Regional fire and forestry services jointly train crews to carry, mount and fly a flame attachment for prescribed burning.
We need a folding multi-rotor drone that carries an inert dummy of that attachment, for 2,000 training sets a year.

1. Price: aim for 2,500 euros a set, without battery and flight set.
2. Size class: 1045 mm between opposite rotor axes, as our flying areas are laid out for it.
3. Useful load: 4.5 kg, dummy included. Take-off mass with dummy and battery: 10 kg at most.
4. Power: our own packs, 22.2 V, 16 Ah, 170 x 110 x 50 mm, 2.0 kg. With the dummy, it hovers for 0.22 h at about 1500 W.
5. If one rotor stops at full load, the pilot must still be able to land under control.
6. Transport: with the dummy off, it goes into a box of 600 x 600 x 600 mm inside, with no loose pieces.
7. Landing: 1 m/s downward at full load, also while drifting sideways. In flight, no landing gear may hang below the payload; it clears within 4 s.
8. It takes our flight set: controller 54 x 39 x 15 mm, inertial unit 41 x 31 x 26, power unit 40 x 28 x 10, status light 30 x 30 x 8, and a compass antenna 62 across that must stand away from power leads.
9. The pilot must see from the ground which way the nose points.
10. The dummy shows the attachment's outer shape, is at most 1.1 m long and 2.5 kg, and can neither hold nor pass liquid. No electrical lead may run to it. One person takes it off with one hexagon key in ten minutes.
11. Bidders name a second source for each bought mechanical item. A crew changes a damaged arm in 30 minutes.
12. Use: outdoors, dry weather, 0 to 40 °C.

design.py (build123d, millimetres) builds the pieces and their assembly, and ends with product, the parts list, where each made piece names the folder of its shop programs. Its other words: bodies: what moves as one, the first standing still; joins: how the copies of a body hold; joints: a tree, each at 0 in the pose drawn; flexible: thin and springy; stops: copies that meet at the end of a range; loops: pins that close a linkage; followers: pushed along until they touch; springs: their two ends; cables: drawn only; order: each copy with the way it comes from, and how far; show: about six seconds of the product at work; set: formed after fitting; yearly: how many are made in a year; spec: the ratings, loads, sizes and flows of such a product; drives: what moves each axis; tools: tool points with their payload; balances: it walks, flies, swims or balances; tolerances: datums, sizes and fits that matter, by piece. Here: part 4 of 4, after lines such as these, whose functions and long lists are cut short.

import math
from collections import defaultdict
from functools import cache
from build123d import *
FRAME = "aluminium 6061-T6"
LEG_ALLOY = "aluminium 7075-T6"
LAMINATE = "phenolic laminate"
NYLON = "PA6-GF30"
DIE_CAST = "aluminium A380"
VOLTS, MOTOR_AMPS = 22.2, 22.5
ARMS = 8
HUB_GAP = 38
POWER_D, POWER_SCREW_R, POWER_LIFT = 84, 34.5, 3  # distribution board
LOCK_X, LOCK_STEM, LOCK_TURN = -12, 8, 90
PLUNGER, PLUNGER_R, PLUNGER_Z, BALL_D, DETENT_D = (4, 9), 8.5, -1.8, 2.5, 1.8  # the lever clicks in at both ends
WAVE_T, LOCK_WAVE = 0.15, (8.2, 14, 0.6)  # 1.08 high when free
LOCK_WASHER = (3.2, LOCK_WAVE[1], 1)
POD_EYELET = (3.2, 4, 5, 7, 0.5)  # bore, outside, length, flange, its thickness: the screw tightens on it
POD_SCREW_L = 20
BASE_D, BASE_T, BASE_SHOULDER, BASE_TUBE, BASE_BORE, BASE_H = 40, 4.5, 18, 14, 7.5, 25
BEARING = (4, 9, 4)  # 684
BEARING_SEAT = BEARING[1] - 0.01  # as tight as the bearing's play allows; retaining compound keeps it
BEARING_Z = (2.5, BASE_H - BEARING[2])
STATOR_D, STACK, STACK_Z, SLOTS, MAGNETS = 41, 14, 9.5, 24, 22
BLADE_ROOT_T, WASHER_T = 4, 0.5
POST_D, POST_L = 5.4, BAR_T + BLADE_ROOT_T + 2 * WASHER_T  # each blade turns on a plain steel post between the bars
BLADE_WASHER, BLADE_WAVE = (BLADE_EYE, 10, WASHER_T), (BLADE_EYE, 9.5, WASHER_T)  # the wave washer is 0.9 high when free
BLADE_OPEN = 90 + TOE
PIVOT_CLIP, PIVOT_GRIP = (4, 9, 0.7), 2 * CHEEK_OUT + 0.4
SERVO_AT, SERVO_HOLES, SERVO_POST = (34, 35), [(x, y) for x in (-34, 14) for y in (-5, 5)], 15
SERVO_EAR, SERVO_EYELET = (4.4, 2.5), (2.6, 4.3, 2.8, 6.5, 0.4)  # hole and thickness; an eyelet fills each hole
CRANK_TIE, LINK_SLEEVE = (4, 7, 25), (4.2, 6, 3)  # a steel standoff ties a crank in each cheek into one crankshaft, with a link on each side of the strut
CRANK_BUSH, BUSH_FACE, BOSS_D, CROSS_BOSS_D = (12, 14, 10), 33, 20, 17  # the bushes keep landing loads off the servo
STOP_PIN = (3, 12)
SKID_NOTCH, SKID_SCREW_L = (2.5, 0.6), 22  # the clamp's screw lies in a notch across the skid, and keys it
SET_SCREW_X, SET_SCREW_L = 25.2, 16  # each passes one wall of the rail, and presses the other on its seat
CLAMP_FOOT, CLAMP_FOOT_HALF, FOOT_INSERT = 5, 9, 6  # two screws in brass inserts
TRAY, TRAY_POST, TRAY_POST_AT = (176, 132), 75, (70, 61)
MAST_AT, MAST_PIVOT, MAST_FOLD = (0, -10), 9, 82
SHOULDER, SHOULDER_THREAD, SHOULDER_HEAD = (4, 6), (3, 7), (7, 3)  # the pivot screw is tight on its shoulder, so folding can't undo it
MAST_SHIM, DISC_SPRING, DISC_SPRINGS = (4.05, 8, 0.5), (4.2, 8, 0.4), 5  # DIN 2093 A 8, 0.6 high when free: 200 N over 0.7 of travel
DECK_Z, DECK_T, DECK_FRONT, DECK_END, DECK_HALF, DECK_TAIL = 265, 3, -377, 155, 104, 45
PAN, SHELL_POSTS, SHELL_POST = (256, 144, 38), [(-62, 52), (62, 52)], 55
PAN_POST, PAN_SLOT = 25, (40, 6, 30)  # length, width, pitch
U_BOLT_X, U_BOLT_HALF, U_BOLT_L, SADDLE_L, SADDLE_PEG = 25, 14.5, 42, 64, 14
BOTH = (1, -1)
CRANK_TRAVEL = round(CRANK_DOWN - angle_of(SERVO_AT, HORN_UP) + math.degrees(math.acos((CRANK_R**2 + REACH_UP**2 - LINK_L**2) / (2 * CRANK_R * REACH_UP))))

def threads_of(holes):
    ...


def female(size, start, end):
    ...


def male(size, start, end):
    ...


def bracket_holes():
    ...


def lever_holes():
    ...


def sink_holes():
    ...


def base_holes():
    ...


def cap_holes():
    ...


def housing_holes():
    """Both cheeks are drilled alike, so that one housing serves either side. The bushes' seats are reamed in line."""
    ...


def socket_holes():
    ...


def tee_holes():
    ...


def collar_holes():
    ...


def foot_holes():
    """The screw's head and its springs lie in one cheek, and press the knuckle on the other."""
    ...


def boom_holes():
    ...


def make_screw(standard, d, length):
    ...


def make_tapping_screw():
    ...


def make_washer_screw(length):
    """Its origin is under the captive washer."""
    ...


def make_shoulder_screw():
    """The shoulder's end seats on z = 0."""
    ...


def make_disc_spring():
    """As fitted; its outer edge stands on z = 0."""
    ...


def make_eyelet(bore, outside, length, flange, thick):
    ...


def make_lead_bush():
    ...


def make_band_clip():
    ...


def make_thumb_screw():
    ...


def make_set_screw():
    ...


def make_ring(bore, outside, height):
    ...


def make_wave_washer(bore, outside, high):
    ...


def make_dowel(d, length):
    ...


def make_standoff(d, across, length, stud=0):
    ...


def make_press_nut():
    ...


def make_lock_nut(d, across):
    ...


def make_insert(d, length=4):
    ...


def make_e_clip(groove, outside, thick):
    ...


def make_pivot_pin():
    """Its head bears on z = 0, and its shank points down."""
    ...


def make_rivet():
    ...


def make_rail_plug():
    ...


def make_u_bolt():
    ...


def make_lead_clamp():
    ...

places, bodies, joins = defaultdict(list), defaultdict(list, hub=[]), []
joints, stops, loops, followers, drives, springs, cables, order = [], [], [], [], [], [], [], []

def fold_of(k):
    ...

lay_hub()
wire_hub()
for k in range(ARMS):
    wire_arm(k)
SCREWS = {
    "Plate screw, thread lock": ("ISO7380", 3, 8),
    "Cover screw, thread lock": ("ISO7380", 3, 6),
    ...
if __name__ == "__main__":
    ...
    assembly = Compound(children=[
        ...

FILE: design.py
        *[p * make_lead_clamp() for p in places["Battery lead clamp"]],  # Battery lead clamp
        *[p * make_lead_bush() for p in places["Lead bush"]],  # Lead bush
        *[p * make_rivet() for p in places["Rivet"]],  # Rivet
        *[p * make_rail_plug() for p in places["Rail plug"]],  # Rail plug
        *[p * make_u_bolt() for p in places["U-bolt"]],  # U-bolt
        *[p * make_band_clip() for p in places["Dummy band"]],  # Dummy band
        *[p * make_lock_nut(4, 7) for p in places["U-bolt nut"]],  # U-bolt nut
        *[p * make_lock_nut(3, 5.5) for p in places["Board nut"]],  # Board nut
        *[p * make_press_nut() for p in places["Press nut"]],  # Press nut
        *[p * make_ring(3, 6, HUB_GAP) for p in places["Pillar"]],  # Pillar
        *[p * make_ring(3, 6, TRAY_POST) for p in places["Tray post"]],  # Tray post
        *[p * make_ring(3.2, 6, POWER_LIFT) for p in places["Board spacer"]],  # Board spacer
        *[p * make_standoff(2.5, 5, SERVO_POST, 5) for p in places["Servo post"]],  # Servo post
        *[p * make_standoff(4, 7, PAN_POST, 8) for p in places["Pan post"]],  # Pan post
        *[p * make_standoff(4, 7, SHELL_POST) for p in places["Shell post"]],  # Shell post
        *[p * make_ring(*BLADE_WASHER) for p in places["Blade washer"]],  # Blade washer
        *[p * make_wave_washer(*BLADE_WAVE) for p in places["Blade wave washer"]],  # Blade wave washer
        *[p * make_wave_washer(*LOCK_WAVE) for p in places["Lock wave washer"]],  # Lock wave washer
        *[p * make_ring(*LOCK_WASHER) for p in places["Lock washer"]],  # Lock washer
        *[p * make_ring(5.3, 10, 1) for p in places["Disc washer"]],  # Disc washer
        *[p * make_pivot_pin() for p in places["Leg pivot pin"]],  # Leg pivot pin
        *[p * make_e_clip(*PIVOT_CLIP) for p in places["Leg pivot clip"]],  # Leg pivot clip
        *[p * make_standoff(*CRANK_TIE) for p in places["Crank tie"]],  # Crank tie
        *[p * make_dowel(3, 55) for p in places["Spring anchor pin"]],  # Spring anchor pin
        *[p * make_dowel(*STOP_PIN) for p in places["Crank stop pin"]],  # Crank stop pin
        *[p * make_washer_screw(POD_SCREW_L) for p in places["Pod screw, thread lock"]],  # Pod screw, thread lock
        *[p * make_eyelet(*POD_EYELET) for p in places["Damper eyelet"]],  # Damper eyelet
        *[p * make_eyelet(*SERVO_EYELET) for p in places["Servo eyelet"]],  # Servo eyelet
        *[p * make_ring(*LINK_SLEEVE) for p in places["Link sleeve"]],  # Link sleeve
        *[p * make_ring(*CRANK_BUSH) for p in places["Crank bush"]],  # Crank bush
        *[p * make_insert(3) for p in places["Clamp insert"]],  # Clamp insert
        *[p * make_insert(3, FOOT_INSERT) for p in places["Foot insert"]],  # Foot insert
        *[p * make_thumb_screw() for p in places["Thumb screw"]],  # Thumb screw
        *[p * make_set_screw() for p in places["Rail screw, thread lock"]],  # Rail screw, thread lock
        *[p * make_tapping_screw() for p in places["Lock screw"]],  # Lock screw
        *[p * make_tapping_screw() for p in places["Tapping screw"]],  # Tapping screw
        *[p * make_screw(*SCREWS["Plate screw, thread lock"]) for p in places["Plate screw, thread lock"]],  # Plate screw, thread lock
        *[p * make_screw(*SCREWS["Cover screw, thread lock"]) for p in places["Cover screw, thread lock"]],  # Cover screw, thread lock
        *[p * make_screw(*SCREWS["Motor screw, thread lock"]) for p in places["Motor screw, thread lock"]],  # Motor screw, thread lock
        *[p * make_screw(*SCREWS["Bar screw, thread lock"]) for p in places["Bar screw, thread lock"]],  # Bar screw, thread lock
        *[p * make_screw(*SCREWS["Blade screw, thread lock"]) for p in places["Blade screw, thread lock"]],  # Blade screw, thread lock
        *[p * make_screw(*SCREWS["Link screw, thread lock"]) for p in places["Link screw, thread lock"]],  # Link screw, thread lock
        *[p * make_screw(*SCREWS["Crank tie screw, thread lock"]) for p in places["Crank tie screw, thread lock"]],  # Crank tie screw, thread lock
        *[p * make_screw(*SCREWS["Arm pivot screw, thread lock"]) for p in places["Arm pivot screw, thread lock"]],  # Arm pivot screw, thread lock
        *[p * make_screw(*SCREWS["Clamp screw, thread lock"]) for p in places["Clamp screw, thread lock"]],  # Clamp screw, thread lock
        *[p * make_screw(*SCREWS["Strut screw, thread lock"]) for p in places["Strut screw, thread lock"]],  # Strut screw, thread lock
        *[p * make_washer_screw(SKID_SCREW_L) for p in places["Skid screw, thread lock"]],  # Skid screw, thread lock
        *[p * make_screw(*SCREWS["Tee screw, thread lock"]) for p in places["Tee screw, thread lock"]],  # Tee screw, thread lock
        *[p * make_screw(*SCREWS["Servo screw, thread lock"]) for p in places["Servo screw, thread lock"]],  # Servo screw, thread lock
        *[p * make_screw(*SCREWS["Crank screw, thread lock"]) for p in places["Crank screw, thread lock"]],  # Crank screw, thread lock
        *[p * make_screw(*SCREWS["Mast foot screw, thread lock"]) for p in places["Mast foot screw, thread lock"]],  # Mast foot screw, thread lock
        *[p * make_shoulder_screw() for p in places["Mast pivot screw, thread lock"]],  # Mast pivot screw, thread lock
        *[p * make_disc_spring() for p in places["Mast disc spring"]],  # Mast disc spring
        *[p * make_ring(*MAST_SHIM) for p in places["Mast shim"]],  # Mast shim
        *[p * make_screw(*SCREWS["Board cover screw"]) for p in places["Board cover screw"]],  # Board cover screw
        *[p * make_screw(*SCREWS["Board screw"]) for p in places["Board screw"]],  # Board screw
        *[p * make_screw(*SCREWS["Shell screw, nylon patch"]) for p in places["Shell screw, nylon patch"]],  # Shell screw, nylon patch
        *[p * make_screw(*SCREWS["Disc screw, thread lock"]) for p in places["Disc screw, thread lock"]],  # Disc screw, thread lock
    ])

BLACK, SLATE, WEAVE, RED, BRIGHT_RED = "#1c1e21 plastic", "#30363c plastic", "#272b30 plastic", "#b81f38 plastic", "#ea2b2b plastic"
PAINT, ANODISED = "#1c1e21 paint", "black anodised"
MOTOR = "frameless brushless outrunner motor 4114, 400 KV, 500 W, 22.2 V, sensorless"
BULLET = "anti-spark bullet connector pair 7 mm, in line, 150 A, 200 A peak"
DETENT = "ball plunger M4 x 9, slot, steel, 4 to 9 N, nylon patch"
SERVO = "hobby servo standard 65 g, digital, steel gears, potentiometer, 180 deg, 6 V, 3 N m"


def made(folder, material, finish, holes=()):
    return {"folder": folder, "material": material, "finish": finish, **({"threads": threads_of(holes)} if holes else {})}


def unit(name, material, finish, grams, *threads):
    return {"bought": name, "material": material, "finish": finish, "grams": grams, **({"threads": list(threads)} if threads else {})}


def spacer(length):
    return unit(f"aluminium round spacer M3 x {length}, threaded, outside 6", "aluminium", ANODISED, round(0.06 * length, 1), female(3, (0, 0, 0), (0, 0, length)))


def standoff(d, length, stud, grams):
    name = f"male-female hexagon standoff M{d} x {length} + {stud}, aluminium"
    return unit(name, "aluminium", ANODISED, grams, male(d, (0, 0, 0), (0, 0, -stud)), female(d, (0, 0, length), (0, 0, length - 10)))


def washer_screw(length, grams):
    return unit(f"socket head screw M3 x {length} with captive washer 7 x 0.5", "alloy steel", "blackened steel", grams, male(3, (0, 0, -1.5), (0, 0, WASHER_T - length)))


def each(pattern, value):
    return {pattern.format(k + 1): value for k in range(ARMS)}


def legs(angle):
    return {"left crank": angle, "right crank": angle}


product = {
    "name": "Folding octocopter drone with an inert payload dummy",
    "yearly": 2000,
    "pieces": {
        "Lower plate": made("lower_plate", FRAME, ANODISED),
        "Upper plate": made("upper_plate", FRAME, ANODISED),
        "Centre cover": made("centre_cover", LAMINATE, WEAVE),
        "Hinge bracket": made("hinge_bracket", DIE_CAST, PAINT, bracket_holes()),
        "Lock lever": made("lock_lever", NYLON, "#e8b830 plastic", lever_holes()),
        "Fold buffer": made("fold_buffer", "TPU", BLACK),
        "Distribution board": made("power_board", "FR4", "black plastic"),
        "Distribution cover": made("power_cover", NYLON, BLACK),
        "Leg control board": made("leg_board", "FR4", "#1f4f8f plastic"),
        "Battery tray": made("battery_tray", LAMINATE, WEAVE),
        "Arm root": made("arm_root", NYLON, BLACK),
        "Red arm root": made("arm_root", NYLON, RED),
        "Arm tube CW": made("arm_tube_cw", FRAME, ANODISED),
        "Arm tube CCW": made("arm_tube_ccw", FRAME, ANODISED),
        "Motor mount": made("motor_mount", NYLON, BLACK),
        "Red motor mount": made("motor_mount", NYLON, RED),
        "Motor plate": made("motor_plate", LAMINATE, WEAVE),
        "Motor controller board": made("controller_board", "FR4", "black plastic"),
        "Thermal pad": made("thermal_pad", "silicone", "grey plastic"),
        "Heat sink": made("heat_sink", DIE_CAST, PAINT, sink_holes()),
        "Motor damper": made("damper", "rubber EPDM", "black rubber"),
        "Lead grommet": made("lead_grommet", "rubber EPDM", "black rubber"),
        "Motor base": made("motor_base", "aluminium 6061-T6", ANODISED, base_holes()),
        "Bell cap": made("bell_cap", DIE_CAST, PAINT, cap_holes()),
        "Motor shaft": made("motor_shaft", "stainless steel 420", "stainless steel"),
        "Lower blade bar": made("lower_bar", "aluminium 6061-T6", ANODISED),
        "Upper blade bar": made("upper_bar", DIE_CAST, PAINT),
        "Red upper blade bar": made("upper_bar", DIE_CAST, "#d8253a paint"),
        "Blade CW": made("blade_cw", NYLON, SLATE),
        "Blade CCW": made("blade_ccw", NYLON, SLATE),
        "Leg housing": made("leg_housing", DIE_CAST, PAINT, housing_holes()),
        "Leg crank": made("leg_crank", DIE_CAST, PAINT),
        "Leg link": made("leg_link", "aluminium 6061-T6", ANODISED),
        "Leg socket": made("leg_socket", DIE_CAST, PAINT, socket_holes()),
        "Strut": made("strut", LEG_ALLOY, ANODISED),
        "Tee": made("tee", DIE_CAST, PAINT, tee_holes()),
        "Skid": made("skid", LEG_ALLOY, ANODISED),
        "Skid buffer": made("skid_buffer", "silicone", "black rubber"),
        "Spring collar": made("spring_collar", NYLON, BLACK, collar_holes()),
        "Rail": made("rail", FRAME, ANODISED),
        "Cross tube": made("cross_tube", FRAME, ANODISED),
        "Payload rail": made("payload_rail", FRAME, ANODISED),
        "Hanger": made("hanger", NYLON, BLACK),
        "Hanger plate": made("hanger_plate", FRAME, ANODISED),
        "Rail clamp": made("rail_clamp", NYLON, BLACK),
        "Deck clamp": made("deck_clamp", NYLON, BLACK),
        "Mast foot": made("mast_foot", DIE_CAST, "aluminium", foot_holes()),
        "Mast knuckle": made("mast_knuckle", DIE_CAST, "aluminium"),
        "Mast rod": made("mast_rod", LAMINATE, BLACK),
        "Mast platform": made("mast_platform", NYLON, "light grey plastic"),
        "Dummy deck": made("deck", "aluminium 5052-H32", ANODISED),
        "Dummy shell": made("dummy_shell", "ASA", BLACK),
        "Dummy pan": made("dummy_pan", "ASA", BLACK),
        "Dummy cap": made("dummy_cap", "ASA", RED),
        "Dark dummy case": made("dummy_case", "ASA", BLACK),
        "Pale dummy case": made("dummy_case", "ASA", "light grey plastic"),
        "Dummy boom": made("dummy_boom", LAMINATE, WEAVE, boom_holes()),
        "Dummy disc": made("dummy_disc", "aluminium 5052-H32", "aluminium"),
        "Boom saddle": made("boom_saddle", NYLON, BLACK),
        "Dummy loop": made("dummy_loop", "aluminium 5052-H32", ANODISED),
        "Dummy tap": made("dummy_tap", "ASA", BLACK),
        "Dummy knob": made("dummy_knob", "ASA", "#f0481e plastic"),
        "Stator": unit(MOTOR, "copper on silicon steel", "copper", 82),
        "Magnet ring": unit(MOTOR, "steel and neodymium magnets", PAINT, 33),
        "Bearing outer ring": {"bought": "BEARING 684"},
        "Bearing inner ring": {"bought": "BEARING 684"},
        "Shaft clip": {"bought": "DIN6799 3.2"},
        "Bearing shim": unit("shim washer for a bearing's inner ring 4 x 5.2 x 0.5", "stainless steel 304", "stainless steel", 0.03),
        "Blade post": unit("press-in standoff M3 x 8, flanged, knurled shank, through thread, steel, for a hole of 5.4", "free-cutting steel 11SMnPb30", "zinc steel", 1.1, female(3, (0, 0, -0.8), (0, 0, POST_L))),
        "Lock plunger": unit(DETENT, "mild steel", "blackened steel", 0.67, male(PLUNGER[0], (0, 0, 0), (0, 0, PLUNGER[1]))),
        "Lock plunger ball": unit(DETENT, "hardened steel", "bright steel", 0.064),
        "Servo case": unit(SERVO, "aluminium", "aluminium", 64),
        "Servo output": unit(SERVO, "steel", "steel", 1, female(3, (0, 0, 15.4), (0, 0, 8.4))),
        "Leg spring": unit("tension spring 0.8 x 8, 0.29 N/mm, free length 42, fitted 70, with crimped wire and two eyes", "stainless spring steel 301", "stainless steel", 5),  # 45 long with the leg up, so it still pulls there
        "Spring tag": unit("self-adhesive flag label for a wire, 22 x 27", "PET", "#e0392f plastic", 0.2),
        "Battery": unit("lithium polymer battery pack 6S 22.2 V 16 Ah 15C, with balance lead", "lithium polymer", "black plastic", 2000),
        "Battery strap": unit("hook-and-loop webbing strap 20 x 400", "fabric", "black fabric", 6),
        "Nose tape": unit("self-adhesive hook-and-loop tape 47 x 100", "fabric", "#2a2b2e fabric", 3),
        "Auxiliary plug": unit("XT60 socket, two poles, 60 A", "PA6", "#e8b830 plastic", 4),
        "Motor fuse": unit("low-profile mini blade fuse 30 A, 32 V, in a solder-in holder", "PA6", "#3f9a52 plastic", 3),
        "Main controller": unit("flight controller module with 2.4 GHz diversity receiver, two aerial sockets, 5 W", "aluminium", ANODISED, 60),
        "Inertial unit": unit("inertial measurement module, CAN bus", "aluminium", ANODISED, 70),
        "Power unit": unit("power management module, 7.4 to 26 V in, 5 V 3 A out", "aluminium", ANODISED, 30),
        "Status light": unit("status light and setup link module, CAN bus", "PC", "light grey plastic", 14),
        "Antenna": unit("satellite receiver and compass module 62 x 14.3, CAN bus", "ASA", "white plastic", 40),
        "Aerial": unit("sleeve dipole aerial 2.4 GHz, 3 x 80, with coaxial lead and plug", "PA6", BLACK, 1.5),
        "Aerial holder": unit("push-mount aerial clip, two ways of 3 at 90 deg, for a slot of 6 x 13", "PA6", BLACK, 1.5),
        "Battery plug, red": unit(BULLET + ", socket on the pack", "PA6", BRIGHT_RED, 14),
        "Battery plug, black": unit(BULLET + ", pin on the pack", "PA6", BLACK, 14),  # the other way round, so that the poles can't be crossed
        "Antenna plug": unit("CAN bus connector pair, four poles, keyed, in line", "PA6", BLACK, 2),
        "Mast sleeve": unit("heat-shrink sleeve 4, 22 long", "LDPE", BLACK, 0.2),
        "Arm plug": unit("coaxial power connector pair, two poles, keyed, in line, 40 A", "PA6", BLACK, 5),
        "Battery lead clamp": unit("self-adhesive cable clamp, two ways of 6.3", "PA6", BLACK, 3),
        "Lead grip": unit("rubber strain relief sleeve for a cable of 4.5, outside 7, 4 long", "rubber EPDM", "black rubber", 0.1),
        "Lead bush": unit("flanged insulating cable bush with bell mouth, for a hole of 4.5, bore 2.5, 5 long", "PA6", BLACK, 0.06),
        "Rivet": unit("blind rivet 3.2 x 8, dome, aluminium, grip 3.5 to 5", "aluminium AlMg3.5", "aluminium", 0.4) | {"set": True},
        "Rail plug": unit("tube end plug for tube dia. 12 x 1", "LDPE", BLACK, 1),
        "U-bolt": unit("U-bolt pipe clip M4 for 25 mm", "stainless steel 304", "blackened steel", 12, *[male(4, (s * U_BOLT_HALF, 0, U_BOLT_L), (s * U_BOLT_HALF, 0, 22)) for s in BOTH]),
        "Dummy band": unit("spring band clip 10 x 7", "spring steel", "brass", 1.5),
        "U-bolt nut": {"bought": "ISO10511 M4"},
        "Board nut": {"bought": "ISO10511 M3"},
        "Press nut": unit("self-clinching nut M3 for sheet of 2, hole 4.2", "stainless steel 303", "stainless steel", 0.3, female(3, (0, 0, -1.5), (0, 0, 1.5))),
        "Pillar": spacer(HUB_GAP),
        "Tray post": spacer(TRAY_POST),
        "Board spacer": unit("nylon round spacer M3 x 3, plain, outside 6", "PA6", BLACK, 0.1),
        "Servo post": standoff(2.5, SERVO_POST, 5, 1),
        "Pan post": standoff(4, PAN_POST, 8, 3),
        "Shell post": unit("hexagon standoff M4 x 55, female-female, aluminium", "aluminium", "aluminium", 5, female(4, (0, 0, 0), (0, 0, SHELL_POST))),
        "Blade washer": unit("plastic shim washer 5.6 x 10 x 0.5", "PTFE", "white plastic", 0.06),
        "Blade wave washer": unit("wave spring washer 5.6 x 9.5 x 0.15, 30 N", "spring steel", "bright steel", 0.06) | {"flexible": True},
        "Lock wave washer": unit("wave spring washer 8 x 14 x 0.15, for 8 mm shaft, 25 N", "spring steel", "bright steel", 0.12) | {"flexible": True},
        "Mast pivot screw, thread lock": unit("shoulder screw 4 x 6, M3, 12.9", "alloy steel 12.9", "zinc steel", 1.7, male(SHOULDER_THREAD[0], (0, 0, -1.5), (0, 0, -SHOULDER_THREAD[1]))),
        "Mast disc spring": unit("disc spring DIN 2093 A, 8 x 4.2 x 0.4, 210 N", "stainless spring steel 301", "stainless steel", 0.11) | {"flexible": True},
        "Mast shim": unit("shim ring 4 x 8 x 0.5, stainless steel, DIN 988", "stainless spring steel 301", "stainless steel", 0.15),
        "Lock washer": unit("penny washer M3, 14 x 1, zinc steel", "mild steel", "zinc steel", 1.1),
        "Disc washer": {"bought": "ISO7089 M5"},
        "Leg pivot pin": unit("clevis pin with ring groove 5 x 60, head 8, hardened steel", "hardened steel C45", "zinc steel", 9.9),
        "Leg pivot clip": {"bought": "DIN6799 4"},
        "Crank tie": unit("hexagon standoff M4 x 25, female-female, 7 across flats, steel", "free-cutting steel 11SMnPb30", "zinc steel", 6.2, female(4, (0, 0, 0), (0, 0, CRANK_TIE[2]))),
        "Spring anchor pin": {"bought": "ISO2338 3x55"},
        "Crank stop pin": {"bought": "ISO2338 3x12"},
        "Pod screw, thread lock": washer_screw(POD_SCREW_L, 1.5),
        "Skid screw, thread lock": washer_screw(SKID_SCREW_L, 1.6),
        "Damper eyelet": unit("flanged brass eyelet 3.2 x 4 x 5, flange 7", "brass C260", "brass", 0.3),

        "Servo eyelet": unit("flanged brass servo eyelet 2.6 x 4.3 x 2.8, flange 6.5", "brass C260", "brass", 0.3),
        "Link sleeve": unit("steel spacer sleeve M4 x 3, bore 4.2, outside 6", "stainless steel 303", "stainless steel", 0.35),
        "Crank bush": unit("wrapped composite bush 12 x 14 x 10", "mild steel strip with sintered bronze and PTFE lining", "tin-plated steel", 3.1),
        "Clamp insert": {"bought": "INSERT M3x4"},
        "Foot insert": {"bought": f"INSERT M3x{FOOT_INSERT}"},
        "Thumb screw": unit("knurled thumb screw M3 x 10, with long collar", "aluminium", ANODISED, 3, male(3, (0, 0, 0), (0, 0, -10))),
        "Rail screw, thread lock": {"bought": f"ISO4026 M3x{SET_SCREW_L}", "finish": "blackened steel"},
        "Lock screw": {"bought": "TAPPING 2.9x9.5"},
        "Tapping screw": {"bought": "TAPPING 2.9x9.5"},
        **{name: {"bought": f"{standard} M{d}x{length}", "finish": "blackened steel"} for name, (standard, d, length) in SCREWS.items()},
    },
    "bodies": dict(bodies), "joins": joins, "joints": joints, "stops": stops, "loops": loops, "followers": followers, "springs": springs, "drives": drives, "order": order,
    # 22.2 V, 68 A in hover and 180 A at most: battery, bullet plugs, 8 AWG leads, distribution board.
    #   From there a coaxial lead (40 A), behind a 30 A fuse, with a plug to each motor controller board, whose bridge feeds its motor's three phases (22.5 A at 500 W);
    #   two-core leads, each behind a 5 A fuse, to the power unit (1 A), the leg control board (2.1 A at most) and the nose socket, which is spare.
    # 5 V, 3 A: power unit, by CAN leads to main controller, inertial unit, antenna and status light.
    # 6 V, 2 x 4 A: a converter of the leg control board for each servo (3 A at stall), by a three-core lead; each servo has its own potentiometer.
    #   The board's logic has its own 5 V from the pack, and its button stores the ends of the stroke, just short of the pins.
    # Signals: three-core leads from the main controller to each motor controller board and to the leg control board.
    # Radio: a 50 ohm coaxial lead from each of the main controller's two sockets to its aerial.
    # A motor's fuse stops one rotor; the pack lead's fuse, of 250 A, is still to be placed.
    # There is no low-voltage cut-off, which would drop the aircraft: the power unit reads the volts, and the controller lands.
    # The motors have no brake or encoder. The pilot stops them by radio, then parts the bullet plugs.
    "cables": cables,
    "tools": [{"on": "Dummy deck-1", "at": [0, 0, DECK_Z], "payload_kg": 4.5}],  # the whole useful load, of which the dummy is a part
    "balances": True,
    "tolerances": {"Motor base": {"general": "ISO 2768-mK", "datums": [[BASE_D / 2 - 2, 0, 0], [BASE_TUBE / 2, 0, STACK_Z + STACK / 2]],
                                  "features": [{"at": [0, 0, z + BEARING[2] / 2], "d": BEARING_SEAT, "size": [-0.005, 0.005]} for z in BEARING_Z]}},
    "show": [
        {"move": each("lock {}", LOCK_TURN), "seconds": 0.3},
        {"move": {**{f"fold {k + 1}": fold_of(k) for k in range(ARMS)}, "mast": MAST_FOLD}, "seconds": 0.9},
        {"move": {**each("fold {}", 0), "mast": 0}, "seconds": 0.9},
        {"move": each("lock {}", 0), "seconds": 0.3},
        {"move": {**each("blade {}a", BLADE_OPEN), **each("blade {}b", BLADE_OPEN), **each("rotor {}", 180)}, "seconds": 0.8},
        {"move": {**each("rotor {}", 1260), **legs(CRANK_TRAVEL)}, "seconds": 1.5, "steady": True},
        {"move": {**each("rotor {}", 2160), **legs(0)}, "seconds": 1.5, "steady": True},
    ],
    "spec": {"grams": 9700, "volts": VOLTS, "watts": 1500, "run_hours": 0.22},
}
